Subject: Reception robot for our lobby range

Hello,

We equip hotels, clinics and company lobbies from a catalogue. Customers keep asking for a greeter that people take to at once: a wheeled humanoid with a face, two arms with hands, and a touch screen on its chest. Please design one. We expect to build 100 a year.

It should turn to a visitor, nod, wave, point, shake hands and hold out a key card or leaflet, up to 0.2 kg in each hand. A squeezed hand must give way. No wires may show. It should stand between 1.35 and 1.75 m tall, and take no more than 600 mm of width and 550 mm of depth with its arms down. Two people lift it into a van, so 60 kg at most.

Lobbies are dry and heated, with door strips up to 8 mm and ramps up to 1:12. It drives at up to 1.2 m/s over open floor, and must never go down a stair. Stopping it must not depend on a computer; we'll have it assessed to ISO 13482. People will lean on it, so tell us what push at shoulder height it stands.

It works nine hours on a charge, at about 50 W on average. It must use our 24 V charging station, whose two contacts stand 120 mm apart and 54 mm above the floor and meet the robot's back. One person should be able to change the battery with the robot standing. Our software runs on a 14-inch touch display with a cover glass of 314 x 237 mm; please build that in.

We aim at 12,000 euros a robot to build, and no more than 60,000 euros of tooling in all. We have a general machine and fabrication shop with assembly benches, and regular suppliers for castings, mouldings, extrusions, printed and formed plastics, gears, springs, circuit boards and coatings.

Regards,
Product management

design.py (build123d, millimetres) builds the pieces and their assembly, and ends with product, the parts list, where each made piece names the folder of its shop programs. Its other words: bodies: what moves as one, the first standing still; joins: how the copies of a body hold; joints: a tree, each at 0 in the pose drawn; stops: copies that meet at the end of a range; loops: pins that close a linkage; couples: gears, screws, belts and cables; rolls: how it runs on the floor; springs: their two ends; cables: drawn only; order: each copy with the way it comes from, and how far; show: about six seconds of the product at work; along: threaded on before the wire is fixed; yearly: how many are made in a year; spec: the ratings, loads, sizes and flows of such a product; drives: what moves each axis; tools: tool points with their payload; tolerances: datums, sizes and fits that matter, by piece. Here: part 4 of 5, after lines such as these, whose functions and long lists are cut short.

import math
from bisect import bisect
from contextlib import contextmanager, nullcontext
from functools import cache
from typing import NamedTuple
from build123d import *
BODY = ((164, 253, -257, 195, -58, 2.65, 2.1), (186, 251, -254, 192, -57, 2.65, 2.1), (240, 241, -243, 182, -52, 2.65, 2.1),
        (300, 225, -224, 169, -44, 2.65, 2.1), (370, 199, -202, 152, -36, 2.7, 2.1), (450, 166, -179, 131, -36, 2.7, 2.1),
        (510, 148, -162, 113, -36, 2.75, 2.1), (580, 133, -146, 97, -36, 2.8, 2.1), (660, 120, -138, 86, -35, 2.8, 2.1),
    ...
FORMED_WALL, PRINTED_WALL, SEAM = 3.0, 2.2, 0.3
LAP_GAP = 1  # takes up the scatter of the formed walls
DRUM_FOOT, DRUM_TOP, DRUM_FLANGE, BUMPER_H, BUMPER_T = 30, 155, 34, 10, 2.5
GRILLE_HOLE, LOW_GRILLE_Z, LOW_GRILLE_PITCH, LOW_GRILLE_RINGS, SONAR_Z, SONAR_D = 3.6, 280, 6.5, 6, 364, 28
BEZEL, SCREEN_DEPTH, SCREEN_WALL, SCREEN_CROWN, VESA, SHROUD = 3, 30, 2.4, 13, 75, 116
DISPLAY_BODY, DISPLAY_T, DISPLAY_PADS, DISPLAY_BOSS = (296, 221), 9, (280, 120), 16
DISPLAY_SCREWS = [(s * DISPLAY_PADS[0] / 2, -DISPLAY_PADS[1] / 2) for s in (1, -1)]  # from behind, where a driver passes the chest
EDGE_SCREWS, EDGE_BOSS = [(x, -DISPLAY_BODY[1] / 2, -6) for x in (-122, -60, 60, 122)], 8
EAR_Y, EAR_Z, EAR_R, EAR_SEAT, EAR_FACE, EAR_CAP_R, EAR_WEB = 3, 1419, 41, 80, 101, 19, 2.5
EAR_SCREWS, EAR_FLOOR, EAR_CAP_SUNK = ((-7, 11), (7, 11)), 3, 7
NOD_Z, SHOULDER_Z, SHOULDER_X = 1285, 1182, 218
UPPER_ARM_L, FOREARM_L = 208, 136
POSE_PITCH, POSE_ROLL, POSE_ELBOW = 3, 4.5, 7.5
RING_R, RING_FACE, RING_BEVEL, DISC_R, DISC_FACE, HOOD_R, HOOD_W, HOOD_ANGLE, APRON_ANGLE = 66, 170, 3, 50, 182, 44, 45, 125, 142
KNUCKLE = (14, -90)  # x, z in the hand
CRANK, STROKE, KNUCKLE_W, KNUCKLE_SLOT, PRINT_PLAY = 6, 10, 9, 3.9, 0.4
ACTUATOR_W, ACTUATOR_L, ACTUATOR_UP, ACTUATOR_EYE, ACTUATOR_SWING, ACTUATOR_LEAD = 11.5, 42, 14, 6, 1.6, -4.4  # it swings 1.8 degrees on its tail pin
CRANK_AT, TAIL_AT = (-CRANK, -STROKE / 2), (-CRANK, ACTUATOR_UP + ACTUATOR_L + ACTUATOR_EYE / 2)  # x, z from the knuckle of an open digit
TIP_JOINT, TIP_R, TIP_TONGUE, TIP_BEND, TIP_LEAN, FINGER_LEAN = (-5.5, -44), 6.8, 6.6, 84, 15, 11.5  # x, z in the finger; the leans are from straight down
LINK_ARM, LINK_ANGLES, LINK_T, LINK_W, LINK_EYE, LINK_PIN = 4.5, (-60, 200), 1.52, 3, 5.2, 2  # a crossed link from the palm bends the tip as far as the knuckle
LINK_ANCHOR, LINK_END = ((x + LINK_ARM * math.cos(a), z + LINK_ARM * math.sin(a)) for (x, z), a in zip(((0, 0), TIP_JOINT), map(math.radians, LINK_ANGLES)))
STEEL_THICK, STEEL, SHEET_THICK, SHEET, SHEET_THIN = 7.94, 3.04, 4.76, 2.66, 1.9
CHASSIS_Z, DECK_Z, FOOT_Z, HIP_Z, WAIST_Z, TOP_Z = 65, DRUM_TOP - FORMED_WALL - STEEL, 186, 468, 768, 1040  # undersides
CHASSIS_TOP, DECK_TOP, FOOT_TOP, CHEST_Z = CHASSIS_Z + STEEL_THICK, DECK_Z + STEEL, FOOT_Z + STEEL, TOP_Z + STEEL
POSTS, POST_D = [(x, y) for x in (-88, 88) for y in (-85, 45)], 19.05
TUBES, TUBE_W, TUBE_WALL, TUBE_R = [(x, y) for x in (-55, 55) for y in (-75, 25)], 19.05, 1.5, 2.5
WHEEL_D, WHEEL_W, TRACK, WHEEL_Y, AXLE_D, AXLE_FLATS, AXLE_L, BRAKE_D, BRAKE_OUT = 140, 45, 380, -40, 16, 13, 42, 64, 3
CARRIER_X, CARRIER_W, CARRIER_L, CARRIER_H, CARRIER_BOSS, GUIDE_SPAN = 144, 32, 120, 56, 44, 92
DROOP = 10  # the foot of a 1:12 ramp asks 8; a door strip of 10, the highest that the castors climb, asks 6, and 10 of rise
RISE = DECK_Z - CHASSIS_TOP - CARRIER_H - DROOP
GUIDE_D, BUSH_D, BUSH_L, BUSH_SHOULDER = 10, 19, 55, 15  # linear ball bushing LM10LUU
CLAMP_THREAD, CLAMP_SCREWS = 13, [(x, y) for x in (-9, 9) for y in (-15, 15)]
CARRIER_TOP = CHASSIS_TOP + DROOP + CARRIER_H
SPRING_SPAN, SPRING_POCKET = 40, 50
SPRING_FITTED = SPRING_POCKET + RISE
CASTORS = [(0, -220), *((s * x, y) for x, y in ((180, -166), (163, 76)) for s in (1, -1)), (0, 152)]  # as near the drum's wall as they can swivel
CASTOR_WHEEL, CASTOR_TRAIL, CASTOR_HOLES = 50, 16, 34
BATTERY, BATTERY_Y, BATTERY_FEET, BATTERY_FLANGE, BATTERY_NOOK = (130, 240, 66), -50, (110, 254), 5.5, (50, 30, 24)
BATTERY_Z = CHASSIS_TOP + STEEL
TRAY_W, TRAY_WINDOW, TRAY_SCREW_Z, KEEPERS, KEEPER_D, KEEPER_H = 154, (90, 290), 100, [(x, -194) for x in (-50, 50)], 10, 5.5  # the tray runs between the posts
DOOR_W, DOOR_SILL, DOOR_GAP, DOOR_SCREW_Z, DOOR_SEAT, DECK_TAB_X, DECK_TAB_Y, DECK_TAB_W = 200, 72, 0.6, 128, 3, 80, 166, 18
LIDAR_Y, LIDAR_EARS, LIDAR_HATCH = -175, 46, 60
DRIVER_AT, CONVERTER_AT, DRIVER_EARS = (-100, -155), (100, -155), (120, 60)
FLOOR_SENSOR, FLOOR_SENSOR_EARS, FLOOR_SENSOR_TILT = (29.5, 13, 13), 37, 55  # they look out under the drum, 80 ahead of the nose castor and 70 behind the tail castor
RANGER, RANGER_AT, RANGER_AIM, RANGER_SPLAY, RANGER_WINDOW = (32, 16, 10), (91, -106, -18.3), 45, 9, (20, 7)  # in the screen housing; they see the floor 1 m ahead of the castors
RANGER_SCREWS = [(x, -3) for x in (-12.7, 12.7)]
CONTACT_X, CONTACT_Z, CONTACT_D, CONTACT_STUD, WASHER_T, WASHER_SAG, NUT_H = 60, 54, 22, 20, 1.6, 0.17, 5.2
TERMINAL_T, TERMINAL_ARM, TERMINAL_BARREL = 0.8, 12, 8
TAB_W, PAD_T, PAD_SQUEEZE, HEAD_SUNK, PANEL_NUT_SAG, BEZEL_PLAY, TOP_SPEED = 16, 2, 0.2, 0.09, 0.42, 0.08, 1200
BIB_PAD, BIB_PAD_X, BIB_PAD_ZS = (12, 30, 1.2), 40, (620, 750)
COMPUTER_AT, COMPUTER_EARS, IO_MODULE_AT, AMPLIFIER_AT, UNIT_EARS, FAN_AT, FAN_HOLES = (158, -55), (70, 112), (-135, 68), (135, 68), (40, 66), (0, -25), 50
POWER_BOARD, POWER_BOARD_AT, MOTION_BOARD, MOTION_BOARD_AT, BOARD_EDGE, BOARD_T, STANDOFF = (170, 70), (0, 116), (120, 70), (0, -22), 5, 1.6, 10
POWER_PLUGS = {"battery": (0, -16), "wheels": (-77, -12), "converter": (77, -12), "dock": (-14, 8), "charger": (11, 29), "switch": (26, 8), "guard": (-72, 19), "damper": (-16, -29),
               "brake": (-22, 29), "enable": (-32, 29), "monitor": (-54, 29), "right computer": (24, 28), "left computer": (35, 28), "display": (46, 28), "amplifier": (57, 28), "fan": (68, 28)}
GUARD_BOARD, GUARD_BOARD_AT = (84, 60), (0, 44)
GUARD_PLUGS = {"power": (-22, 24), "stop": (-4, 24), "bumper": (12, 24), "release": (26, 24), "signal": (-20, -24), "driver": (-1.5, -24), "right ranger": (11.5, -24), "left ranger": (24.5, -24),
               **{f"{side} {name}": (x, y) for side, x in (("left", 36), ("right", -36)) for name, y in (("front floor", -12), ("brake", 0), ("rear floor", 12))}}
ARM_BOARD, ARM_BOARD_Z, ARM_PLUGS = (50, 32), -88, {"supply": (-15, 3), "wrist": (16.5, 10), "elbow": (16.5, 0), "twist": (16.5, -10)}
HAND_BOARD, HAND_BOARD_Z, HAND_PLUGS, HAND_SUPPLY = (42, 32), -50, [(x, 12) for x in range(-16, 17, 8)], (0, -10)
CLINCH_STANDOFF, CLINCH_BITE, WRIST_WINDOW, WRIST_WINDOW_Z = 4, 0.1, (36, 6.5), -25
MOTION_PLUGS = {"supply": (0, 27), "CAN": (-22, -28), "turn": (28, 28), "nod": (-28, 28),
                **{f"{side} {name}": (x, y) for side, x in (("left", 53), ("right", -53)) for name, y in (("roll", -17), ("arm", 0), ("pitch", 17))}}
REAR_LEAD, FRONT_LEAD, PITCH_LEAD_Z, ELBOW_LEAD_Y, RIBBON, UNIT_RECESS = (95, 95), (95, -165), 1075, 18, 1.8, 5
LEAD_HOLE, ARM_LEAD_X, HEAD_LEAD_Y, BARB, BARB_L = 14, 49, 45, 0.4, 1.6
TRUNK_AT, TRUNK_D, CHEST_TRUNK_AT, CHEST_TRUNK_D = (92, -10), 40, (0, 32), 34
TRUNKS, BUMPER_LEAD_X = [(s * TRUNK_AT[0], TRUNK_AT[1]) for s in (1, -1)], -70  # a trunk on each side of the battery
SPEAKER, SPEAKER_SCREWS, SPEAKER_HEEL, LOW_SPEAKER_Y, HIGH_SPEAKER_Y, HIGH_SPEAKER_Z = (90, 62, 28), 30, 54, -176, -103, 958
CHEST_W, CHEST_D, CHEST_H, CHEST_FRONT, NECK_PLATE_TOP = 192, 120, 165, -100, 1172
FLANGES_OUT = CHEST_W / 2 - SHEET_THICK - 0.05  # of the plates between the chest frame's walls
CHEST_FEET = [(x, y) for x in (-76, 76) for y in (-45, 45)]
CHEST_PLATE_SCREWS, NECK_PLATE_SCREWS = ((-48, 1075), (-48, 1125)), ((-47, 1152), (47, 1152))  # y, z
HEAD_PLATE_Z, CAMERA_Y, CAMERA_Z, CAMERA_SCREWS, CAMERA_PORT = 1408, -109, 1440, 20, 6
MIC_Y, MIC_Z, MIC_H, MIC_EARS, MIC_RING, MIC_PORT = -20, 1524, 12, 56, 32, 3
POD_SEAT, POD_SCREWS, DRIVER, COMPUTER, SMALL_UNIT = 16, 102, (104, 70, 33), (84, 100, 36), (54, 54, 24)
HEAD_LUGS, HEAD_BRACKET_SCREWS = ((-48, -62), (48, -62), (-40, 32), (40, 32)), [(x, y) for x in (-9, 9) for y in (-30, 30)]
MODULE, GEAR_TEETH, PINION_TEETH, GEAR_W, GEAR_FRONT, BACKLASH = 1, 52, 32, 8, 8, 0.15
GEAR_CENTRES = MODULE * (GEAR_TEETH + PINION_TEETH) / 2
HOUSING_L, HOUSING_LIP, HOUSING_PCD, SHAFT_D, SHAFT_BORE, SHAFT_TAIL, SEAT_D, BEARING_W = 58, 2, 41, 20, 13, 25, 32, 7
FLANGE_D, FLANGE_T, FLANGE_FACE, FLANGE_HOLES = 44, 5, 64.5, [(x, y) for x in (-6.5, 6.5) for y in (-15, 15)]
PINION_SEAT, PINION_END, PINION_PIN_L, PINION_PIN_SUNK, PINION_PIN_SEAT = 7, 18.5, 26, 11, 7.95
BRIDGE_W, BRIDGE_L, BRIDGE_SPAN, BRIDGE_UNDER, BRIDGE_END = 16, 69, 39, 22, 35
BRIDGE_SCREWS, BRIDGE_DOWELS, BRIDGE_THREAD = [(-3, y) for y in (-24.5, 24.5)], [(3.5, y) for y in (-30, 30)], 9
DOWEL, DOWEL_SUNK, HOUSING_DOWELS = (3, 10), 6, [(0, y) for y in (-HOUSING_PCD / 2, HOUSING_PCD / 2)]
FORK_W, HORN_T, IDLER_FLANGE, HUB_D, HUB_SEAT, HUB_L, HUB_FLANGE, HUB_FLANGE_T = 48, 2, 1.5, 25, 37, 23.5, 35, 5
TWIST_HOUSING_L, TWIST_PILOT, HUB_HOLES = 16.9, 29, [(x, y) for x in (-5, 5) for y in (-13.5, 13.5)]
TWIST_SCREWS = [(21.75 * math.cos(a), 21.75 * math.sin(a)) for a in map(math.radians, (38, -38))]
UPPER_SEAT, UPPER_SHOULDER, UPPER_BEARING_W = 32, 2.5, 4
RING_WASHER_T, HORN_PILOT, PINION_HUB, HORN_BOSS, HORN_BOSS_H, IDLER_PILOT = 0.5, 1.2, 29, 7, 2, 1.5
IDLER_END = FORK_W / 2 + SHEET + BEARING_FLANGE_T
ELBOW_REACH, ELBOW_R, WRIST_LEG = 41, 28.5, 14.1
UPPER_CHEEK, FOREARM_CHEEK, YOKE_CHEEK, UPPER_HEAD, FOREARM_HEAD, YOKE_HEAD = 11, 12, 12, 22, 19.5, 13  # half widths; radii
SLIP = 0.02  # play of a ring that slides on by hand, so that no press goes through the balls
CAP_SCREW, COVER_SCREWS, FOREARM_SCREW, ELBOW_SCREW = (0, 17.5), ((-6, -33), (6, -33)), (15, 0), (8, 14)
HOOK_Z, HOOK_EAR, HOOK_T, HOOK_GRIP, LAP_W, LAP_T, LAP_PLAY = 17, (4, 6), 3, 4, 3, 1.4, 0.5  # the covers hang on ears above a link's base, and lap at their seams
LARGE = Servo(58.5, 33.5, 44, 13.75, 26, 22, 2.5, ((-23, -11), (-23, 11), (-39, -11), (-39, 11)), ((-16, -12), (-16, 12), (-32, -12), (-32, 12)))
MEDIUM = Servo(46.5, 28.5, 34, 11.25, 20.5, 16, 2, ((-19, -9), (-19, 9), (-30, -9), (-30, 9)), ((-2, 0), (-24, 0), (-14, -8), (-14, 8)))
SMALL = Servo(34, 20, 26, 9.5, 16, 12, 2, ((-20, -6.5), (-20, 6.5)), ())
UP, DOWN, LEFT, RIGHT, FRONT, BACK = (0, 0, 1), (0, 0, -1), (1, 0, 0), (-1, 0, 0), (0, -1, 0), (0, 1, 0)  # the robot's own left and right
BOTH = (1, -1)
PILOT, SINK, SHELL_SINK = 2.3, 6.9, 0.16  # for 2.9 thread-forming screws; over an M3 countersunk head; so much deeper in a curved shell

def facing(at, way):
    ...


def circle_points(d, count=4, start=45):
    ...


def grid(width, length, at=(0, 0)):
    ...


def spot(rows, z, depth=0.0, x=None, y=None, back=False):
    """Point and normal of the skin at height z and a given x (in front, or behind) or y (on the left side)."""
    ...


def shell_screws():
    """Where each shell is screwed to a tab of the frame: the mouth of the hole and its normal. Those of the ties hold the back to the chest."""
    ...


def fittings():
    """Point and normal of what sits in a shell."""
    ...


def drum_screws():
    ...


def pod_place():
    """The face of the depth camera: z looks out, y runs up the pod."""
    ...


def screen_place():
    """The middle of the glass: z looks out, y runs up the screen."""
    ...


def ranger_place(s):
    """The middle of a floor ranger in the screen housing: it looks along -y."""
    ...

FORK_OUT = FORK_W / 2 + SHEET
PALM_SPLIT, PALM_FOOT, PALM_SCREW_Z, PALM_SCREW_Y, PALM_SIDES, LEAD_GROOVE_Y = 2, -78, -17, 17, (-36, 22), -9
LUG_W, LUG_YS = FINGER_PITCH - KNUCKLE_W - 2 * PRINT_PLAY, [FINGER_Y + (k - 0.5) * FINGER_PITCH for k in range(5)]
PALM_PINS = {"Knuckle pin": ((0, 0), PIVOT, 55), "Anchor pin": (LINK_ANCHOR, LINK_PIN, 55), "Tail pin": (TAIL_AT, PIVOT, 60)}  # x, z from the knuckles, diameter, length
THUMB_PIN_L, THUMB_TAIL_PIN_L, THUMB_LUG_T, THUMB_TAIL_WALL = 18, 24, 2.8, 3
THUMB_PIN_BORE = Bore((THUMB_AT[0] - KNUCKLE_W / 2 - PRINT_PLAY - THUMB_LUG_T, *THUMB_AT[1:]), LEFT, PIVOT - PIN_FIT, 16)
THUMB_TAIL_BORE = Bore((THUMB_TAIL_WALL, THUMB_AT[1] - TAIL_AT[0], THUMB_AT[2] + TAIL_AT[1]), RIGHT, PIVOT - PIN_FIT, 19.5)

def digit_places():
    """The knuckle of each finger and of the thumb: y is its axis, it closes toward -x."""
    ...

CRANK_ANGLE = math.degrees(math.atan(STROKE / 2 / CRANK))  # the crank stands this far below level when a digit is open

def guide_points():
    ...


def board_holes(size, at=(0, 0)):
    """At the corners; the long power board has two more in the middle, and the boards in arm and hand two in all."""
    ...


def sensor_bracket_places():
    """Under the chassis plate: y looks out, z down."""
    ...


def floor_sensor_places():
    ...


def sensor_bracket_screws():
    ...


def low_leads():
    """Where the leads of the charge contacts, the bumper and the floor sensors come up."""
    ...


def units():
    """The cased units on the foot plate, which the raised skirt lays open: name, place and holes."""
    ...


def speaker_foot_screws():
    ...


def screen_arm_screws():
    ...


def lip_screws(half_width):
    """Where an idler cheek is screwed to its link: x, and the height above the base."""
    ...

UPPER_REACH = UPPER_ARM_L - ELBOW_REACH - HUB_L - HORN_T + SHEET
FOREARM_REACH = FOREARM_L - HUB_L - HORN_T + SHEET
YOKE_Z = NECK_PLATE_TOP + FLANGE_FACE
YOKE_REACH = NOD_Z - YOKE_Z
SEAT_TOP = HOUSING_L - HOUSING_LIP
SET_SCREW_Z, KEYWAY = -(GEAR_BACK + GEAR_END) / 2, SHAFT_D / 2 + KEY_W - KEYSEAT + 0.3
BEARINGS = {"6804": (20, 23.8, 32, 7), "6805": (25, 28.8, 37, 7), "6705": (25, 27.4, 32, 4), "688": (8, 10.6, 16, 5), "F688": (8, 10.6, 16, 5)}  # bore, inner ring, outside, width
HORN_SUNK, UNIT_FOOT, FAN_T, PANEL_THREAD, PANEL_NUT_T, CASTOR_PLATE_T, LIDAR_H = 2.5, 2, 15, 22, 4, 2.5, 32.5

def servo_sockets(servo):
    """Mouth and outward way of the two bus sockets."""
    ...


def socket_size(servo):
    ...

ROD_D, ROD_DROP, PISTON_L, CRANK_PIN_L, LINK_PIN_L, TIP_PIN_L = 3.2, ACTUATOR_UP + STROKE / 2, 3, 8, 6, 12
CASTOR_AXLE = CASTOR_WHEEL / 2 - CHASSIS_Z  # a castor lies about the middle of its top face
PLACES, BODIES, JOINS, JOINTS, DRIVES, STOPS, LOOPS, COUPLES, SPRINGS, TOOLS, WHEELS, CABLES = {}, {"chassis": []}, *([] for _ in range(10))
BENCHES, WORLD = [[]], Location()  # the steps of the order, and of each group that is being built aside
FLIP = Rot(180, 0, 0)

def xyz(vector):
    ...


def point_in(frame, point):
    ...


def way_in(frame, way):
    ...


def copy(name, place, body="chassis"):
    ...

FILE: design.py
def step(copies, frame=WORLD, way=None, travel=0, **more):
    BENCHES[-1].append({"put": list(copies), **({"from": way_in(frame, way), "travel": travel} if way else {}), **more})
    return copies


def put(name, place, way=None, travel=0, body="chassis"):
    """One copy, which comes from way as seen in its own frame."""
    return step([copy(name, place, body)], place, way, travel)[0]


def put_all(name, places, way, travel, body="chassis"):
    return step([copy(name, place, body) for place in places], places[0], way, travel)


@contextmanager
def group(name, frame, way, travel, **more):
    BENCHES.append([])
    yield
    steps = BENCHES.pop()
    BENCHES[-1].append({"group": name, "steps": steps})
    step(["@" + name], frame, way, travel, **more)


def seats(frame, way, points):
    return [frame * facing(p, way) for p in points]


def screws(name, frame, way, points, body="chassis", deep=2):
    """Screws whose heads bear at the points of frame and look along way. Liquid thread lock cracks ABS, so the shells' screws have a nylon patch."""
    lock = "" if "tapping" in name.lower() else ", nylon patch" if name.startswith("Countersunk") else ", thread lock"
    return put_all(name + lock, seats(frame, way, points), UP, float(name.split("x")[-1]) + deep, body)


def put_clinched(name, place, way, travel, size, nuts, body="chassis"):
    """A sheet piece, with its self-clinching nuts pressed in first."""
    with group(f"{name.lower()} {len(PLACES.get(name, ())) + 1}", place, way, travel):
        plate = put(name, place, body=body)
        join("press", plate, *(put(f"Clinch nut M{size}", seat, UP, 6, body) for seat in nuts))
    return plate


def at_height(points, z):
    return [(x, y, z) for x, y in points]


def join(kind, first, *others):
    JOINS.extend([first, other, kind] for other in others)


def joint(name, kind, on, moves, frame, axis, span=None, **more):
    JOINTS.append({"name": name, "type": kind, "on": on, "moves": moves, "at": xyz(frame.position), "axis": way_in(frame, axis), **({"range": list(span)} if span else {}), **more})


SERVO_NAMES = {LARGE: "Large", MEDIUM: "Medium", SMALL: "Small"}
# N m, lasting and stalled. The motors last at 18, 5.5 and 1.4 mN m, and the gears pass 70 % of it.
SERVO_TORQUE = {LARGE: (3.4, 10.6), MEDIUM: (1.3, 4.1), SMALL: (0.28, 1)}
GEAR_EFFICIENCY = 0.96


def put_servo(servo, place, way, travel, case_body, horn_body, turn=0):
    name = SERVO_NAMES[servo]
    return step([copy(f"{name} servo", place, case_body), copy(f"{name} servo horn", place * Rot(0, 0, turn), horn_body)], place, way, travel)


def drive(name, servo, by, speed, gain=1):
    rated, peak = SERVO_TORQUE[servo]
    DRIVES.append({"joint": name, "by": by, "rated": round(rated * gain, 2), "peak": round(peak * gain, 1), "speed": speed})


def put_bearing(size, place, way, travel, outer_body, inner_body):
    return step([copy(f"Bearing {size} outer ring", place, outer_body), copy(f"Bearing {size} inner ring", place, inner_body)], place, way, travel)


def put_pads(tabs, *keys):
    for point, normal in (s for key in keys for s in shell_screws()[key]):
        join("glue", tabs, put("Shell pad", facing(point - normal * (FORMED_WALL + PAD_T - PAD_SQUEEZE), normal), UP, 10))


def screw_shell(key, name="Countersunk screw M3x10"):
    for point, normal in shell_screws()[key]:
        screws(name, WORLD, normal, [point - normal * (HEAD_SUNK + SHELL_SINK)])


def put_bush(plate, at, way, name="Short cable bush", body="chassis"):
    join("snap", plate, put(name, facing(at, way), UP, 10, body))


def put_in_panel(name, key, *way_out):
    point, normal = fittings()[key]
    put(name, facing(point + normal * BEZEL_PLAY, normal), UP, 40)
    step([copy("Panel nut", facing(point - normal * (FORMED_WALL + PANEL_NUT_SAG), -normal))], path=[xyz(normal * -36), *way_out])


def put_board(name, size, seat, body="chassis"):
    put_all("Standoff", [seat * Pos(x, y) for x, y in board_holes(size)], UP, 90, body)
    put(name, seat * Pos(0, 0, STANDOFF), UP, 80, body)
    screws("Button screw M3x6", seat, UP, at_height(board_holes(size), STANDOFF + BOARD_T), body, deep=80)


# ---------------------------------------------------------------- the assembly: base
SIDES = (("left", 1), ("right", -1))


def build_wheel(side, s, chassis):
    """A hub motor clamped in a carrier, which rolls on two hardened rods under springs. Unplugged and unclamped, the motor comes out downward."""
    carrier, wheel, top = f"{side} carrier", f"{side} wheel", Pos(s * CARRIER_X, WHEEL_Y, CARRIER_TOP)
    hub, guides = Pos(s * TRACK / 2, WHEEL_Y, WHEEL_D / 2) * Rot(0, s * 90, 0), [(0, e * GUIDE_SPAN / 2) for e in BOTH]
    clamp_z, pockets = (WHEEL_D - AXLE_FLATS) / 2 - STEEL_THICK - CARRIER_TOP, [top * Pos(0, e * SPRING_SPAN / 2, -SPRING_POCKET) for e in BOTH]
    with group(f"{side} drive", WORLD, UP, 120):
        block_ = put("Wheel carrier", top, body=carrier)
        join("glue", block_, *put_all("Guide bush", [top * Pos(x, y, -BUSH_L) for x, y in guides], UP, BUSH_L + 5, carrier))  # a press would pinch the balls
        motor = step([copy("Hub motor axle", hub, carrier), copy("Hub motor wheel", hub, wheel)], WORLD, DOWN, 30)
        join("clamp", motor[0], block_, put("Axle clamp", top * Pos(0, 0, clamp_z), DOWN, 30, carrier))
        screws("Cap screw M5x20", top, DOWN, at_height(CLAMP_SCREWS, clamp_z), carrier)
    put_all("Guide rod", [top * Pos(x, y, CHASSIS_TOP - CARRIER_TOP) for x, y in guides], UP, 80)
    screws("Button screw M5x16", top, DOWN, at_height(guides, CHASSIS_Z - CARRIER_TOP))
    for spring, pocket in zip(put_all("Wheel spring", pockets, UP, 60), pockets):
        SPRINGS.append({"copy": spring, "from": [carrier, xyz(pocket.position)], "to": ["chassis", point_in(pocket, (0, 0, SPRING_FITTED))]})
    # The "load" is the floor, which holds the wheel up against its springs
    joint(f"{side} suspension", "slide", "chassis", carrier, top * Pos(*guides[0], -CARRIER_H / 2), UP, (-DROOP, RISE), holds_by="load")
    joint(wheel, "hinge", carrier, wheel, hub, (0, 0, s))
    STOPS.extend([{"joint": f"{side} suspension", "at": -DROOP, "between": [block_, chassis]}, {"joint": f"{side} suspension", "at": RISE, "between": [block_, "Deck-1"]}])
    # The driver speeds up and slows down at 1.3 m/s2 at most, in a stop too; a castor would lift at 1.8. It passes its creep speed of 0.2 m/s only forward,
    # and only while both floor rangers see level floor: from full speed it is down to that in 660 mm, and from there it stops at 0.8 m/s2 in 45 mm, delays included.
    # The computer keeps to creep speed on ramps too, and within 0.7 m of whatever lidar, depth camera or sonar see.
    DRIVES.append({"joint": wheel, "by": motor, "rated": 4, "peak": 10, "speed": round(math.degrees(TOP_SPEED / (WHEEL_D / 2))), "brake": True})
    WHEELS.append([wheel, motor[1]])


def build_castor(k, at):
    top, swivel, wheel = Pos(*at, CHASSIS_Z), f"castor {k} fork", f"castor {k} wheel"
    axle = top * Pos(0, CASTOR_TRAIL, CASTOR_AXLE) * Rot(0, 90, 0)
    parts = step([copy("Castor plate", top), copy("Castor fork", top, swivel), copy("Castor wheel", axle, wheel)], WORLD, DOWN, 40)
    screws("Button screw M4x8", top, DOWN, at_height(grid(CASTOR_HOLES, CASTOR_HOLES), -CASTOR_PLATE_T))
    joint(f"castor {k} swivel", "hinge", "chassis", swivel, top * Pos(0, 0, -10), UP)
    joint(wheel, "hinge", swivel, wheel, axle, UP)
    WHEELS.append([wheel, parts[2]])


def terminal_place(point, normal):
    """The ring terminal on a charge contact's stud, its barrel downward."""
    return Location(Plane(point - normal * (FORMED_WALL + WASHER_SAG + WASHER_T + NUT_H), x_dir=normal.cross(normal.cross(Vector(UP))), z_dir=-normal))


def put_battery():
    """The pack is changed with the robot standing: door off, two screws out, and the tray is drawn back by its lip until a hand reaches the plugs."""
    with group("battery", WORLD, BACK, 420):
        put("Battery tray", Pos(0, 0, CHASSIS_TOP))
        put("Battery", Pos(0, BATTERY_Y, BATTERY_Z), UP, 60)
        screws("Button screw M4x8", WORLD, UP, at_height(grid(*BATTERY_FEET, (0, BATTERY_Y)), BATTERY_Z + BATTERY_FLANGE))
    screws("Button screw M4x8", WORLD, BACK, [(s * DECK_TAB_X, DECK_TAB_Y + STEEL, TRAY_SCREW_Z) for s in BOTH])
    put("Battery door", WORLD, BACK, 70)
    screws("Button screw M4x8", WORLD, BACK, [(s * DECK_TAB_X, DECK_TAB_Y + DOOR_SEAT, DOOR_SCREW_Z) for s in BOTH])


def build_base():
    chassis = put("Chassis plate", Pos(0, 0, CHASSIS_Z))
    for x, y in low_leads():
        put_bush(chassis, (x, y, CHASSIS_TOP), UP, "Long cable bush")
    put_all("Base post", [Pos(x, y, CHASSIS_TOP) for x, y in POSTS], UP, 30)
    screws("Cap screw M8x25", WORLD, DOWN, at_height(POSTS, CHASSIS_Z))
    for side, s in SIDES:
        build_wheel(side, s, chassis)
    for k, at in enumerate(CASTORS, 1):
        build_castor(k, at)
    put_all("Sensor bracket", sensor_bracket_places(), UP, 20)
    screws("Button screw M3x8", WORLD, DOWN, at_height(sensor_bracket_screws(), CHASSIS_Z - SHEET))
    for place in floor_sensor_places():
        put("Floor sensor", place, UP, 20)
        screws("Button screw M3x6", place, UP, [(s * FLOOR_SENSOR_EARS / 2, 0, UNIT_FOOT) for s in BOTH])
    put_all("Tray keeper", [Pos(x, y, CHASSIS_TOP) for x, y in KEEPERS], UP, 20)
    screws("Button screw M4x12", WORLD, UP, at_height(KEEPERS, CHASSIS_TOP + KEEPER_H))
    deck = put("Deck", Pos(0, 0, DECK_Z), UP, 70)
    for x, y in TRUNKS:
        put_bush(deck, (x, y, DECK_TOP), UP, "Trunk bush")
    screws("Button screw M5x10", WORLD, UP, at_height(guide_points(), DECK_TOP))
    with group("drum", WORLD, UP, 140):
        drum = put("Drum", WORLD)
        join("glue", drum, *step([copy("Bumper strip", WORLD)], in_place="wound"))  # stuck on from a roll
    put_in_panel("Charge socket", "charger", [80, 0, 0], [0, 110, 0])  # its nut is reached through the doorway
    for point, normal in fittings()["contacts"]:
        put("Charge contact", facing(point, normal), UP, 20)
        terminal = terminal_place(point, normal)  # squeezed between two nuts, so that no plastic bears the contact's pressure
        for name, z in (("Large washer M6", -NUT_H - WASHER_T), ("Nut M6", -NUT_H), ("Ring terminal", 0), ("Lock nut M6", TERMINAL_T)):
            put(name, terminal * Pos(0, 0, z), UP, CONTACT_STUD)
    screws("Countersunk screw M3x6", WORLD, UP, [(p.X, p.Y, DRUM_TOP - HEAD_SUNK - SHELL_SINK) for p in drum_screws()])
    put_battery()
    put("Lidar", Pos(0, LIDAR_Y, DECK_TOP), UP, 40)
    screws("Button screw M3x6", WORLD, UP, at_height(grid(LIDAR_EARS, LIDAR_EARS, (0, LIDAR_Y)), DECK_TOP + UNIT_FOOT))
    put_all("Slit spacer", [Pos(x, y, DECK_TOP) for x, y in POSTS], UP, 40)
    # On tape that peels, for one of the deck's screws lies under the cover
    join("glue", deck, put("Trunk sleeve", Pos(*TRUNKS[1], DECK_TOP), UP, 40), put("Lead cover", WORLD, UP, 40))


# ---------------------------------------------------------------- the assembly: frame and lower shells
def put_speaker(y, z, t):
    put("Speaker", Pos(0, y, z) * Rot(90, 0, 0), UP, 30)
    screws("Button screw M4x8", WORLD, BACK, [(s * SPEAKER_SCREWS / 2, y + t, z) for s in BOTH])


def build_frame():
    with group("frame", WORLD, UP, 50):
        foot = put("Foot plate", Pos(0, 0, FOOT_Z))
        tubes = put_all("Column tube", [Pos(x, y, FOOT_TOP) for x, y in TUBES], UP, 40)
        hip, waist = (put(name, Pos(0, 0, z), UP, TOP_Z - z + 40) for name, z in (("Hip plate", HIP_Z), ("Waist plate", WAIST_Z)))
        top = put_clinched("Top plate", Pos(0, 0, TOP_Z), UP, 40, 4, seats(WORLD, DOWN, at_height(CHEST_FEET, TOP_Z)))
        for plate in (foot, hip, waist, top):
            join("weld", plate, *tubes)  # MIG fillets, in a jig
    screws("Cap screw M8x55", WORLD, UP, at_height(POSTS, FOOT_TOP))
    for x, y in TRUNKS:
        put_bush(foot, (x, y, FOOT_TOP), UP, "Trunk bush")
    put_bush(top, (*CHEST_TRUNK_AT, TOP_Z), DOWN, "Chest trunk bush")
    for name, at, ears in units():
        put(name, Pos(*at, FOOT_TOP), UP, 50)
        screws("Button screw M3x6", WORLD, UP, at_height(grid(*ears, at), FOOT_TOP + UNIT_FOOT))
    put("Fan", Pos(*FAN_AT, FOOT_TOP), UP, 30)
    screws("Button screw M3x18", WORLD, UP, at_height(grid(FAN_HOLES, FAN_HOLES, FAN_AT), FOOT_TOP + FAN_T))
    put_board("Power board", POWER_BOARD, Pos(*POWER_BOARD_AT, FOOT_TOP))
    put_board("Guard board", GUARD_BOARD, Pos(*GUARD_BOARD_AT, FOOT_TOP))
    put("Speaker bracket", Pos(0, LOW_SPEAKER_Y, FOOT_TOP), UP, 40)
    screws("Button screw M3x6", WORLD, UP, at_height(speaker_foot_screws(), FOOT_TOP + SHEET))
    put_speaker(LOW_SPEAKER_Y, LOW_GRILLE_Z, SHEET)
    put_speaker(HIGH_SPEAKER_Y, HIGH_SPEAKER_Z, STEEL)
    for plate, keys in ((foot, ["skirt"]), (hip, ["hip front", "hip back"]), (waist, ["flank", "back low"]), (top, ["chest", "back"])):
        put_pads(plate, *keys)
    with group("front hip", WORLD, FRONT, 200):
        pod = put("Camera pod", WORLD)
        put("Depth camera", pod_place(), DOWN, 40)
        screws("Tapping screw 2.9x9.5", pod_place(), DOWN, [(0, s * POD_SCREWS / 2, -POD_SEAT - UNIT_FOOT) for s in BOTH])
        join("glue", pod, put("Front hip shell", WORLD, FRONT, 180))
    screw_shell("hip front")
    put("Rear hip shell", WORLD, BACK, 200)
    screw_shell("hip back")
    skirt, port = put("Skirt", WORLD, UP, 920), facing(*fittings()["sonar"])
    join("press", put("Sonar collar", port, UP, 15), skirt, put("Sonar", port, UP, 25))
    screw_shell("skirt")


# ---------------------------------------------------------------- the assembly: joints
def put_dowels(piece, frame, points, way):
    """Dowels that stand out of a piece along way."""
    join("press", piece, *put_all("Dowel pin", [seat * Pos(0, 0, -DOWEL_SUNK) for seat in seats(frame, way, points)], UP, DOWEL[1]))


def turn_module(name, frame, turn, body, span):
    """Housing, shaft, gears and servo on the chest frame. The z of frame is the axis; the shaft stands at turn."""
    shaft, servo, pinion_body = frame * Rot(0, 0, turn), frame * Pos(-GEAR_CENTRES, 0, 0), f"{name} pinion"
    ratio = GEAR_TEETH / PINION_TEETH
    mesh = 180 / PINION_TEETH - turn % (360 / GEAR_TEETH) * ratio
    with group(f"{name} housing", frame, UP, 60):  # pressed on the bench; a tube through the open foot backs the far inner ring
        housing = put("Turn housing", frame)
        far = put_bearing("6804", frame * Pos(0, 0, SEAT_TOP - BEARING_W), DOWN, HOUSING_L, "chassis", body)
        spindle = put("Hollow shaft", shaft, UP, 90, body)
        put("Bearing spacer", frame * Pos(0, 0, BEARING_W), DOWN, HOUSING_L + SHAFT_TAIL)
        near = put_bearing("6804", frame, DOWN, SHAFT_TAIL + 12, "chassis", body)
        put_dowels(housing, frame, at_height(HOUSING_DOWELS, 0), DOWN)
        join("press", housing, far[0], near[0])
        join("press", spindle, far[1])
        join("glue", spindle, near[1])
    screws("Button screw M3x10", frame, DOWN, at_height(circle_points(HOUSING_PCD), -SHEET_THICK))
    put("Key", shaft, LEFT, 8, body)
    gear = put("Gear", shaft, DOWN, 28, body)
    screws("Set screw M4x5", shaft, BACK, [(0, (SHAFT_D - SLIP) / 2 + 5, SET_SCREW_Z)], body)
    with group(f"{name} bridge", servo, DOWN, 20):
        bridge = put("Pinion bridge", servo)
        pin = put("Pinion pin", servo * Pos(0, 0, -BRIDGE_UNDER - PINION_PIN_SUNK), UP, PINION_PIN_L + 5)
        join("press", bridge, pin)
        put_dowels(bridge, servo, at_height(BRIDGE_DOWELS, -SHEET_THICK), UP)
    screws("Button screw M4x12", servo, UP, at_height(BRIDGE_SCREWS, 0))
    with group(f"{name} servo", servo, UP, 30):  # it finds its place on the pin before it is screwed down, and takes only torque
        by = put_servo(LARGE, servo * FLIP, None, 0, "chassis", pinion_body, -mesh)
        with group(pinion_body, servo, DOWN, 10):
            pinion = put("Pinion", servo * Rot(0, 0, mesh), body=pinion_body)
            for k in (1, 2):
                outer, inner = put_bearing("688", servo * Pos(0, 0, -PINION_SEAT - k * BEARINGS["688"][3]), DOWN, 15, pinion_body, "chassis")
                join("press", pinion, outer)
                join("glue", pin, inner)
        screws("Cap screw M2.5x20", servo * Rot(0, 0, mesh), DOWN, at_height(circle_points(LARGE.pcd), -PINION_END), pinion_body)
    screws("Button screw M3x10", servo, DOWN, at_height(LARGE.face_holes, -SHEET_THICK))
    sign = 1 if way_in(frame, UP)[0] <= 0 else -1
    joint(name, "hinge", "chassis", body, frame * Pos(0, 0, HOUSING_L / 2), (0, 0, sign), span)
    joint(pinion_body, "hinge", "chassis", pinion_body, servo * Pos(0, 0, -GEAR_FRONT - GEAR_W / 2), (0, 0, sign))
    COUPLES.append({"follows": pinion_body, "drive": name, "ratio": -ratio, "between": [pinion, gear]})
    drive(name, LARGE, by, 60, ratio * GEAR_EFFICIENCY)


def put_link(name, frame, reach, half_width, body, way=None, travel=0):
    nuts = seats(frame, BACK, [(x, SHEET - FORK_W / 2, z - reach) for x, z in lip_screws(half_width)])
    return put_clinched(name, frame * Pos(0, 0, -reach), way, travel, 3, nuts, body)


def on_horn(frame, side, z):
    """The way of a fork (side 1) or of its servo (side -1): off the horn's boss, then away along z."""
    return [way_in(frame, (0, side * (HORN_BOSS_H + 0.5), 0)), way_in(frame, (0, 0, z))]


def close_fork(name, frame, servo, reach, half_width, fork_body, servo_body):
    """Screws a link to the horn at +y. At -y the idler pin centres the cheek on the servo, and only then is the cheek screwed to the link."""
    screws("Cap screw M2.5x6" if servo is LARGE else "Cap screw M2x10", frame, BACK, [(x, FORK_OUT, z) for x, z in circle_points(servo.pcd)], fork_body)
    with group(f"{fork_body} cheek", frame, FRONT, 20):
        cheek = put(f"{name} cheek", frame * Pos(0, -FORK_W / 2, 0) * Rot(90, 0, 0), body=fork_body)
        rings = put_bearing("F688", frame * facing((0, -IDLER_END, 0), BACK), DOWN, 12, fork_body, servo_body)
        join("press", cheek, rings[0])
    pin = put("Short idler pin" if servo is LARGE else "Long idler pin", frame * facing((0, IDLER_PILOT - servo.depth / 2, 0), FRONT), UP, 16, servo_body)
    join("glue", pin, rings[1])
    screws("Button screw M3x14" if servo is LARGE else "Button screw M3x18", frame, FRONT, [(0, -IDLER_END - IDLER_FLANGE, 0)], servo_body)
    screws("Button screw M3x8", frame, FRONT, [(x, -FORK_OUT, z - reach) for x, z in lip_screws(half_width)], fork_body)


def upright_servo(frame):
    """A medium servo on the y axis of frame, its tail up."""
    return frame * Pos(0, MEDIUM.depth / 2, 0) * Rot(-90, 0, 0) * Rot(0, 0, 90)


def put_horn_spacer(frame, body):
    put("Horn spacer", frame * Pos(0, MEDIUM.depth / 2 + HORN_T, 0) * Rot(-90, 0, 0), UP, 10, body)


def twist_joint(name, base, servo, on, moves, span):
    """A servo on a link's base, whose underside is z = 0 of base, turns a hub in two bearings below it, which take the tilting moment. Two washers keep them in.
    The servo gives only torque: its dog lies in a slot of the hub."""
    hub, turn = base * Pos(0, 0, SHEET - HORN_T - HUB_L), 45 if servo is SMALL else 0
    near, far = servo.face_holes[:2], servo.face_holes[2:]
    with group(f"{name} bearing", base, DOWN, 30):
        housing = put("Twist housing", base * Rot(0, 0, 180 if servo is SMALL else 0), body=on)
        upper = put_bearing("6705", base * Pos(0, 0, -UPPER_SHOULDER - UPPER_BEARING_W), DOWN, TWIST_HOUSING_L, on, moves)
        with group(f"{name} hub", base, DOWN, 25):
            spindle = put("Twist hub", hub, body=moves)
            lower = put_bearing("6805", base * Pos(0, 0, -TWIST_HOUSING_L), UP, HUB_L, on, moves)
        join("press", housing, upper[0], lower[0])
        join("press", spindle, lower[1])
        join("glue", spindle, upper[1])
    screws("Button screw M3x8", base, UP, at_height(TWIST_SCREWS, SHEET), on)
    with group(f"{name} servo", base, UP, 12):
        by = put_servo(servo, base * Pos(0, 0, SHEET) * FLIP, None, 0, on, moves, turn)
        put("Twist dog", hub * Pos(0, 0, HUB_L - SHEET), DOWN, 10, moves)
        screws("Cap screw M2x6", hub, DOWN, at_height(circle_points(servo.pcd, start=45 - turn), HUB_L - SHEET), moves)
    put_all("Washer M3", [base * Pos(x, y, -TWIST_HOUSING_L - RING_WASHER_T) for x, y in near], RIGHT, 12, on)
    screws("Cap screw M3x25", base, DOWN, at_height(near, -TWIST_HOUSING_L - RING_WASHER_T), on)
    if far:
        screws("Button screw M3x8", base, DOWN, at_height(far, 0), on)
    joint(name, "hinge", on, moves, base * Pos(0, 0, -TWIST_HOUSING_L / 2), UP if name.startswith("left") else DOWN, span)  # turns the palm to the front
    drive(name, servo, by, 90)


def put_covers(name, frame, points, body, *path):
    """path: the moves that take the horn's half off again."""
    for half, s in (("horn", 1), ("idler", -1)):
        step([copy(f"{name} {half} cover", frame, body)], path=[way_in(frame, (x, s * y, z)) for x, y, z in path])
        screws("Button screw M2.5x6", frame, (0, s, 0), [(x, s * (FORK_OUT + 3), z) for x, z in points], body)


# ---------------------------------------------------------------- the assembly: arms
class Arm(NamedTuple):
    """The frames of an arm's links; +x points away from the body."""
    shoulder: Location
    upper: Location
    elbow: Location
    forearm: Location
    hand: Location


def arm_frames(s):
    shoulder = Pos(0, 0, SHOULDER_Z) * Rot(-POSE_PITCH, 0, 0) * Rot(0, 0, 90 - 90 * s) * Pos(SHOULDER_X, 0, 0)
    upper = shoulder * Rot(0, -POSE_ROLL, 0)
    elbow = upper * Pos(0, 0, -UPPER_ARM_L)
    forearm = elbow * Rot(0, POSE_ELBOW, 0)
    return Arm(shoulder, upper, elbow, forearm, forearm * Pos(0, 0, -FOREARM_L))


def shoulder_module(s):
    return Location(Plane((s * CHEST_W / 2, 0, SHOULDER_Z), x_dir=UP, z_dir=(s, 0, 0)))


ARM_BOARD_SEAT = Pos(0, FORK_W / 2, ARM_BOARD_Z) * Rot(90, 0, 0)  # in the upper arm
HAND_BOARD_SEAT = Location(Plane((WRIST_LEG, 0, HAND_BOARD_Z), x_dir=BACK, z_dir=LEFT))  # in the hand
DIGITS = ("index finger", "middle finger", "ring finger", "little finger", "thumb")


def put_finger(name, knuckle, hand, way):
    """Tip and link are pinned together, and the link is fed up through the finger."""
    tip, link_ = f"{name} tip", f"{name} link"
    axis = lambda at: knuckle * Pos(at[0], 0, at[1])
    pin = lambda at, length: axis(at) * facing(Vector(way) * -length / 2, way)
    along = Vector(LINK_ANCHOR[0] - LINK_END[0], 0, LINK_ANCHOR[1] - LINK_END[1]).normalized()
    with group(f"{name} joints", knuckle, DOWN, 25):
        end = put("Finger tip", knuckle, body=tip)
        step([copy("Finger link", knuckle * Location(Plane.XZ.offset(-LINK_T / 2)), link_)], knuckle, along, 15)
        join("press", end, put("Link pin", pin(LINK_END, LINK_PIN_L), UP, 12, tip))
        finger = put("Finger", knuckle, along, 55, name)
        join("press", finger, put("Tip pin", pin(TIP_JOINT, TIP_PIN_L), UP, 15, name))
    joint(tip, "hinge", name, tip, axis(TIP_JOINT), BACK)
    joint(link_, "hinge", hand, link_, axis(LINK_ANCHOR), BACK)
    LOOPS.append({"between": [tip, link_], "at": xyz(axis(LINK_END).position), "axis": way_in(knuckle, BACK)})
    return finger


def knuckles(s):
    return [Pos(at.position.X, s * at.position.Y, at.position.Z) * Rot(0, 0, s * at.orientation.Z) for at in digit_places()]


def build_hand(side, s, frame):
    """Each digit is closed by a small linear actuator that is pinned at both ends, so that its rod takes no side load. Index finger and thumb meet in a pinch.
    The actuators' screws don't lock themselves, so a squeezed finger gives way. To change one, its pins are pushed out; the thumb's stand proud for pliers."""
    hand, title = f"{side} hand", side.title()
    palm = put(f"{title} palm", frame, body=hand)

    def put_pin(name, at, way, length):
        join("press", palm, put(name, frame * facing((at[0], s * at[1], at[2]), (way[0], s * way[1], 0)), DOWN, length + 5, hand))

    def put_thumb_pin(name, bore, length):
        put_pin(name, tuple(Vector(bore.at) + Vector(bore.way) * (bore.depth - 1 - length)), bore.way, length)

    for name, place in reversed(list(zip(DIGITS, knuckles(s)))):
        digit_, case, plunger, knuckle = f"{side} {name}", f"{side} {name} actuator", f"{side} {name} rod", frame * place
        seat, pin_at, way = knuckle * Pos(-CRANK, 0, ACTUATOR_UP), knuckle * Pos(CRANK_AT[0], 0, CRANK_AT[1]), (0, -s, 0)
        with group(digit_, frame, LEFT, 40) if name != "thumb" else nullcontext():
            by = [copy("Finger actuator", seat, case), copy("Finger actuator rod", seat, plunger)]
            if name == "thumb":
                step(by, path=[way_in(frame, (0, s * 4.3, 0)), way_in(frame, (0, 0, 85))])
                put_thumb_pin("Thumb tail pin", THUMB_TAIL_BORE, THUMB_TAIL_PIN_L)
                piece = put(f"{title} thumb", knuckle, DOWN, 25, digit_)
            else:
                step(by)
                piece = put_finger(digit_, knuckle, hand, way)
            join("press", piece, put("Crank pin", pin_at * facing(Vector(way) * -CRANK_PIN_L / 2, way), UP, 12, digit_))
        if name == "thumb":
            put_thumb_pin("Thumb pin", THUMB_PIN_BORE, THUMB_PIN_L)
        joint(digit_, "hinge", hand, digit_, knuckle, BACK, (0, round(2 * CRANK_ANGLE, 1)))
        joint(case, "hinge", hand, case, knuckle * Pos(TAIL_AT[0], 0, TAIL_AT[1]), BACK)
        joint(f"{digit_} stroke", "slide", case, plunger, seat, UP, (0, STROKE))
        LOOPS.append({"between": [digit_, plunger], "at": xyz(pin_at.position), "axis": way_in(knuckle, BACK)})
        STOPS.extend({"joint": f"{digit_} stroke", "at": end, "between": by} for end in (0, STROKE))
        DRIVES.append({"joint": f"{digit_} stroke", "by": by, "rated": 30, "peak": 50, "speed": 12})
    for name, ((x, z), _, length) in PALM_PINS.items():
        put_pin(name, (KNUCKLE[0] + x, LUG_YS[0] - 0.5 + length, KNUCKLE[1] + z), FRONT, length)
    TOOLS.append({"on": palm, "at": point_in(frame, (-15, 0, PALM_FOOT)), "payload_kg": 0.2})


def put_hand(side, s, frame):
    """With the hand's back off, all its plugs lie open."""
    hand, board, spots = f"{side} hand", frame * HAND_BOARD_SEAT, board_holes(HAND_BOARD)
    with group(f"{side} wrist bracket", frame, DOWN, 20):
        join("press", put("Wrist bracket", frame * FLIP, body=hand), *put_all("Clinch standoff", [board * Pos(x, y) for x, y in spots], DOWN, 8, hand))
    screws("Button screw M3x8", frame, DOWN, at_height(HUB_HOLES, -SHEET), hand)
    with group(hand, frame, DOWN, 100):
        build_hand(side, s, frame)
    screws("Tapping screw 2.9x9.5", frame, LEFT, [(WRIST_LEG + SHEET, e * PALM_SCREW_Y, PALM_SCREW_Z) for e in BOTH], hand)
    put("Hand board", board * Pos(0, 0, CLINCH_STANDOFF), UP, 20, hand)
    screws("Button screw M3x5", board, UP, at_height(spots, CLINCH_STANDOFF + BOARD_T), hand)
    put(f"{side.title()} hand back", frame, LEFT, 40, hand)
    screws("Tapping screw 2.9x16", frame, RIGHT, [(WRIST_LEG - 4, 0, PALM_SCREW_Z)], hand)

def build_arm(side, s):
    arm, leg = arm_frames(s), LARGE.width / 2 + SHEET
    shoulder, upper, elbow, forearm, hand = (f"{side} {link}" for link in ("shoulder", "upper arm", "elbow", "forearm", "hand"))
    flange = shoulder_module(s) * Rot(0, 0, -s * POSE_PITCH) * Pos(0, 0, FLANGE_FACE)
    put("Roll bracket", flange, UP, 40, shoulder)
    screws("Button screw M3x8", flange, UP, at_height(FLANGE_HOLES, SHEET), shoulder)
    put("Shoulder disc", arm.shoulder, LEFT, 70, shoulder)
    by = put_servo(LARGE, arm.shoulder * Pos(0, LARGE.depth / 2, 0) * Rot(-90, 0, 0), LEFT, 70, shoulder, upper, -POSE_ROLL)
    for name, points, z in (("M3x8", LARGE.side_holes[:2], leg), ("M3x8", LARGE.side_holes[:2], -leg), ("M3x10", LARGE.side_holes[2:], -leg - 3)):
        screws(f"Button screw {name}", arm.shoulder, (0, 0, math.copysign(1, z)), at_height(points, z), shoulder, deep=DISC_R - leg)
    # The arm comes down by its weight: toward the body the servo's current is limited to 0.5 N m, 10 N in the armpit.
    joint(f"{side} shoulder roll", "hinge", shoulder, upper, arm.shoulder, FRONT, (-POSE_ROLL, 80 - POSE_ROLL))
    drive(f"{side} shoulder roll", LARGE, by, 60)
    with group(upper, WORLD, None, 0, path=on_horn(arm.upper, 1, -70)):
        put_link("Upper arm link", arm.upper, UPPER_REACH, UPPER_CHEEK, upper)
        twist_joint(f"{side} arm twist", arm.upper * Pos(0, 0, -UPPER_REACH), MEDIUM, upper, elbow, (-30, 150))
        put_board("Arm board", ARM_BOARD, arm.upper * ARM_BOARD_SEAT, upper)
        put("Elbow bracket", arm.elbow * Pos(0, 0, ELBOW_REACH) * FLIP, UP, 20, elbow)
        screws("Button screw M3x6", arm.elbow, DOWN, at_height(HUB_HOLES, ELBOW_REACH - SHEET_THIN), elbow)
        by = put_servo(MEDIUM, upright_servo(arm.elbow), LEFT, 50, elbow, forearm, POSE_ELBOW)
        for half in (arm.elbow, arm.elbow * Rot(0, 0, 180)):
            face = MEDIUM.width / 2 + SHEET_THIN
            screws("Button screw M3x6", half, LEFT, [(face, y, -x) for x, y in MEDIUM.side_holes[:2]], elbow)
            put("Elbow cover", half, LEFT, 35, elbow)
            screws("Button screw M3x10", half, LEFT, [(face + 3, *ELBOW_SCREW)], elbow)
        put_horn_spacer(arm.forearm, forearm)
    close_fork("Upper arm", arm.upper, LARGE, UPPER_REACH, UPPER_CHEEK, upper, shoulder)
    # As the arm stands, the elbow bends toward the body and the hand meets the flank 20 degrees on: the controller twists or lifts the arm first.
    joint(f"{side} elbow", "hinge", elbow, forearm, arm.elbow, BACK, (-POSE_ELBOW, 100 - POSE_ELBOW))
    drive(f"{side} elbow", MEDIUM, by, 90)
    with group(forearm, WORLD, None, 0, path=on_horn(arm.forearm, 1, -60)):
        put_link("Forearm link", arm.forearm, FOREARM_REACH, FOREARM_CHEEK, forearm)
        twist_joint(f"{side} wrist", arm.forearm * Pos(0, 0, -FOREARM_REACH), SMALL, forearm, hand, (-80, 80))
        put_hand(side, s, arm.hand)
    close_fork("Forearm", arm.forearm, MEDIUM, FOREARM_REACH, FOREARM_CHEEK, forearm, elbow)
    put_covers("Forearm", arm.forearm, [FOREARM_SCREW], forearm, (0, 0, HOOK_GRIP + SEAM), (0, 50, 0))
    put_covers("Upper arm", arm.upper, COVER_SCREWS, upper, (0, 0, HOOK_GRIP + SEAM), (0, 50, 0))
    put_covers("Shoulder", arm.upper, [CAP_SCREW], upper, (0, 2.3, 0), (5.2, 6.7, 3.5), (0, 50, 0))


# ---------------------------------------------------------------- the assembly: head, chest and screen
NECK_MODULE, NOD = Pos(0, 0, NECK_PLATE_TOP) * Rot(0, 0, -90), Pos(0, 0, NOD_Z) * Rot(0, 0, -90)


def build_head():
    head, top = "head", HEAD_PLATE_Z + SHEET
    put_bush(put_link("Neck yoke", NOD, YOKE_REACH, YOKE_CHEEK, "neck", UP, 30), (0, 0, YOKE_Z + SHEET), UP, body="neck")
    screws("Button screw M3x8", NOD, UP, [(y, x, SHEET - YOKE_REACH) for x, y in FLANGE_HOLES], "neck")
    with group("head frame", WORLD, None, 0, path=on_horn(NOD, -1, 50)):
        by = put_servo(MEDIUM, upright_servo(NOD), None, 0, head, "neck")
        put_horn_spacer(NOD, "neck")
        for half in (WORLD, Rot(0, 0, 180)):
            nuts = seats(half, DOWN, [(x, y, HEAD_PLATE_Z - SHEET) for x, y in HEAD_BRACKET_SCREWS if y > 0])
            put_clinched("Head post", half * Pos(0, MEDIUM.width / 2, HEAD_PLATE_Z) * Rot(0, 180, 0), BACK, 20, 3, nuts, head)
            screws("Button screw M3x8", half, BACK, [(y, MEDIUM.width / 2 + SHEET, NOD_Z - x) for x, y in MEDIUM.side_holes[:2]], head)
        nuts = [facing((s * (EAR_SEAT - EAR_WEB - SHEET), EAR_Y + y, EAR_Z + z), (-s, 0, 0)) for s in BOTH for y, z in EAR_SCREWS]
        put_bush(put_clinched("Head plate", Pos(0, 0, HEAD_PLATE_Z), UP, 20, 3, nuts, head), (0, HEAD_LEAD_Y, top), UP, body=head)
        screws("Button screw M3x8", WORLD, UP, at_height(HEAD_BRACKET_SCREWS, top), head)
        put("Face camera", Pos(0, CAMERA_Y, CAMERA_Z) * Rot(90, 0, 0), UP, 20, head)
        screws("Button screw M3x8", WORLD, BACK, [(s * CAMERA_SCREWS / 2, CAMERA_Y + SHEET, CAMERA_Z) for s in BOTH], head)
    close_fork("Neck", NOD, MEDIUM, YOKE_REACH, YOKE_CHEEK, "neck", head)
    # So that the chin clears the shoulder, the controller allows the whole nod down to 10 degrees of turn, 16 at 30, 12 at 45 and 8 at 60.
    joint("head nod", "hinge", "neck", head, NOD, BACK, (-20, 20))
    drive("head nod", MEDIUM, by, 45)
    put("Face", WORLD, FRONT, 130, head)
    step([copy("Nape", WORLD, head)], path=[[0, 0, -20], [0, 130, 0]])
    screws("Tapping screw 2.9x9.5", WORLD, UP, at_height(HEAD_LUGS, top), head)
    with group("helmet", WORLD, UP, 110):
        helmet = put("Helmet", WORLD, body=head)
        put("Microphone array", Pos(0, MIC_Y, MIC_Z), DOWN, 120, head)
        screws("Tapping screw 2.9x9.5", WORLD, DOWN, [(s * MIC_EARS / 2, MIC_Y, MIC_Z) for s in BOTH], head)
    join("glue", helmet, put("Visor", WORLD, FRONT, 100, head))
    for side, s in SIDES:
        join("glue", helmet, put(f"{side.title()} ear plate", WORLD, (s, 0, 0), 40, head))
        seat = Location(Plane((s * EAR_SEAT, EAR_Y, EAR_Z), x_dir=(0, s, 0), z_dir=(s, 0, 0)))
        ear = put("Ear", seat, UP, 30, head)
        screws("Button screw M3x10", seat, UP, at_height(EAR_SCREWS, EAR_FLOOR), head)
        join("glue", ear, put("Ear cap", seat * Pos(0, 0, EAR_FACE - EAR_SEAT - EAR_CAP_SUNK), UP, 15, head))  # on tape that peels, over the helmet's screws


def build_chest():
    flange_nuts = lambda points, t: [facing((s * (FLANGES_OUT - t), y, z), (-s, 0, 0)) for s in BOTH for y, z in points]
    frame = put("Chest frame", Pos(0, 0, CHEST_Z), UP, 40)
    screws("Button screw M4x12", WORLD, UP, at_height(CHEST_FEET, CHEST_Z + SHEET_THICK))
    put_board("Motion board", MOTION_BOARD, Pos(*MOTION_BOARD_AT, CHEST_Z + SHEET_THICK))
    for side, s in SIDES:
        put_bush(frame, (s * CHEST_W / 2, 0, PITCH_LEAD_Z), (s, 0, 0), "Medium cable bush")
        turn_module(f"{side} shoulder pitch", shoulder_module(s), -s * POSE_PITCH, f"{side} shoulder", (-30 - POSE_PITCH, 120 - POSE_PITCH))
    nuts = flange_nuts(CHEST_PLATE_SCREWS, SHEET) + seats(WORLD, BACK, [(x, CHEST_FRONT + SHEET, z) for x, z in screen_arm_screws()])
    put_clinched("Chest plate", Location(Plane((0, CHEST_FRONT, CHEST_Z), x_dir=RIGHT, z_dir=BACK)), BACK, 170, 4, nuts)
    with group("neck", WORLD, UP, 80):
        plate = put_clinched("Neck plate", Pos(0, 0, NECK_PLATE_TOP) * FLIP, None, 0, 4, flange_nuts(NECK_PLATE_SCREWS, SHEET_THICK))
        for s in BOTH:
            put_bush(plate, (s * ARM_LEAD_X, 0, NECK_PLATE_TOP), UP, "Medium cable bush")
        turn_module("head turn", NECK_MODULE, 90, "neck", (-60, 60))
    for _, s in SIDES:
        screws("Button screw M4x12", WORLD, (s, 0, 0), [(s * CHEST_W / 2, y, z) for y, z in NECK_PLATE_SCREWS + CHEST_PLATE_SCREWS])
    arm = screen_place() * Pos(0, 0, -SCREEN_DEPTH) * Rot(0, 180, 0)
    put_clinched("Screen arm", arm, DOWN, 40, 4, seats(arm, UP, at_height(grid(VESA, VESA), SHEET)))
    screws("Button screw M4x8", WORLD, FRONT, [(x, CHEST_FRONT - SHEET, z) for x, z in screen_arm_screws()])


def put_flanks():
    flanks = [put(f"{side.title()} flank", WORLD, (s, 0, 0), 150) for side, s in SIDES]
    screw_shell("flank")
    for flank, s in zip(flanks, BOTH):  # hook-and-loop pads hold the bib down
        for point, normal in (spot(BODY, z, FORMED_WALL + LAP_GAP / 2, x=s * BIB_PAD_X) for z in BIB_PAD_ZS):
            join("glue", put("Bib pad", Location(Plane(point, x_dir=Vector(UP).cross(normal), z_dir=normal)), UP, 10), flank, "Chest shell-1")


def close_body():
    """After the arms have been tested uncovered. For service the back comes off alone, and the skirt slides up over the hips once the sonar and its collar are pulled."""
    rings = lambda half: [put(f"{side.title()} {half} ring", WORLD, (s, 0, 0), 50) for side, s in SIDES]
    with group("chest shell", WORLD, FRONT, 240):
        join("glue", put("Chest shell", WORLD), *rings("front"), *(put(f"{side.title()} shoulder tie", WORLD, BACK, 60) for side, _ in SIDES))
    screw_shell("chest")
    with group("back shell", WORLD, BACK, 160):
        join("glue", put("Back shell", WORLD), *rings("rear"))
        for name, key in (("Stop button", "stop"), ("Main switch", "switch"), ("Release button", "release")):
            put_in_panel(name, key)
    screw_shell("back low")
    screw_shell("back")
    screw_shell("ties", "Countersunk tapping screw 3x10")


def build_screen():
    put("Screen housing", screen_place(), UP, 70)
    screws("Button screw M4x8", screen_place(), UP, at_height(grid(VESA, VESA), SCREEN_WALL - SCREEN_DEPTH))
    for place in (screen_place() * ranger_place(s) for s in BOTH):
        put("Floor ranger", place, UP, 40)
        screws("Tapping screw 2.9x16", place, UP, at_height(RANGER_SCREWS, RANGER[2] / 2))
    put("Display", screen_place(), UP, 30)
    screws("Button screw M2.5x12", screen_place(), FRONT, [(x, y - EDGE_BOSS, z) for x, y, z in EDGE_SCREWS])
    screws("Button screw M3x20", screen_place(), DOWN, at_height(DISPLAY_SCREWS, -DISPLAY_T - DISPLAY_BOSS))


build_base()
build_frame()
build_chest()
build_head()
put_flanks()
for side_name, side_sign in SIDES:
    build_arm(side_name, side_sign)
close_body()
build_screen()


# ---------------------------------------------------------------- the harness
# Each line is a whole lead with all its cores. Plugs, ring terminals, ties and the spare length for taking a shell off aren't drawn
def on(body, frame, *points):
    return [(body, (frame * Pos(*p)).position) for p in points]


def fixed(*points):
    return on("chassis", WORLD, *points)


def cable(d, *runs):
    """A cable from corner to corner, bent at four diameters."""
    corners = [corner for run in runs for corner in run]
    ways = [(b - a).normalized() for (_, a), (_, b) in zip(corners, corners[1:])]
    lengths = [(b - a).length for (_, a), (_, b) in zip(corners, corners[1:])]
    through = [[corners[0][0], xyz(corners[0][1]), xyz(ways[0])]]
    for k, (body, corner) in enumerate(corners[1:-1]):
        room = min(lengths[k] * (0.95 if k == 0 else 0.48), lengths[k + 1] * (0.95 if k == len(ways) - 2 else 0.48))
        back = max(min(4 * d * math.tan(math.radians(ways[k].get_angle(ways[k + 1])) / 2), room), min(d, room))
        through += [[body, xyz(corner - ways[k] * back), xyz(ways[k])], [body, xyz(corner + ways[k + 1] * back), xyz(ways[k + 1])]]
    CABLES.append({"d": d, "finish": "black rubber", "through": [*through, [corners[-1][0], xyz(corners[-1][1]), xyz(ways[-1])]]})


def rise(x, y, z, to):
    return fixed((x, y, z), (x, y, to))


def power_plug(name, to):
    return rise(POWER_BOARD_AT[0] + POWER_PLUGS[name][0], POWER_BOARD_AT[1] + POWER_PLUGS[name][1], FOOT_TOP + STANDOFF + BOARD_T, to)


def guard_plug(name, to):
    return rise(GUARD_BOARD_AT[0] + GUARD_PLUGS[name][0], GUARD_BOARD_AT[1] + GUARD_PLUGS[name][1], FOOT_TOP + STANDOFF + BOARD_T, to)


def motion_plug(name, to):
    return rise(MOTION_BOARD_AT[0] + MOTION_PLUGS[name][0], MOTION_BOARD_AT[1] + MOTION_PLUGS[name][1], CHEST_Z + SHEET_THICK + STANDOFF + BOARD_T, to)


def unit_plug(at, body, x, to, base=FOOT_TOP):
    return rise(at[0] + x, at[1], base + body[2] - UNIT_RECESS, to)


def computer_plug(s, k, to):
    return unit_plug((s * COMPUTER_AT[0], COMPUTER_AT[1]), COMPUTER, s * (10 * k - 25), to)


def driver_plug(x, to):
    return unit_plug(DRIVER_AT, DRIVER, x, to)


def signal_plug(k, to):
    return unit_plug(IO_MODULE_AT, SMALL_UNIT, 21 - 6 * k, to)


def trunk(s, x, y, z, to):
    """Up through deck and foot plate, on the left (s 1) or the right."""
    return rise(s * (TRUNK_AT[0] + x), TRUNK_AT[1] + y, z, to)


def column(lane, top=980):
    """Up through the hip and waist plates."""
    return fixed((lane, 0, 430), (lane, 0, top))


def chest_hole(k, to):
    x, y = circle_points(CHEST_TRUNK_D - 13, 6, 0)[k]
    return rise(CHEST_TRUNK_AT[0] + x, CHEST_TRUNK_AT[1] + y, TOP_Z - 20, to)


def socket(body, place, servo, k, clear):
    at, way = servo_sockets(servo)[k]
    return on(body, place, Vector(at) - Vector(way) * socket_size(servo)[2], Vector(at) + Vector(way) * clear)
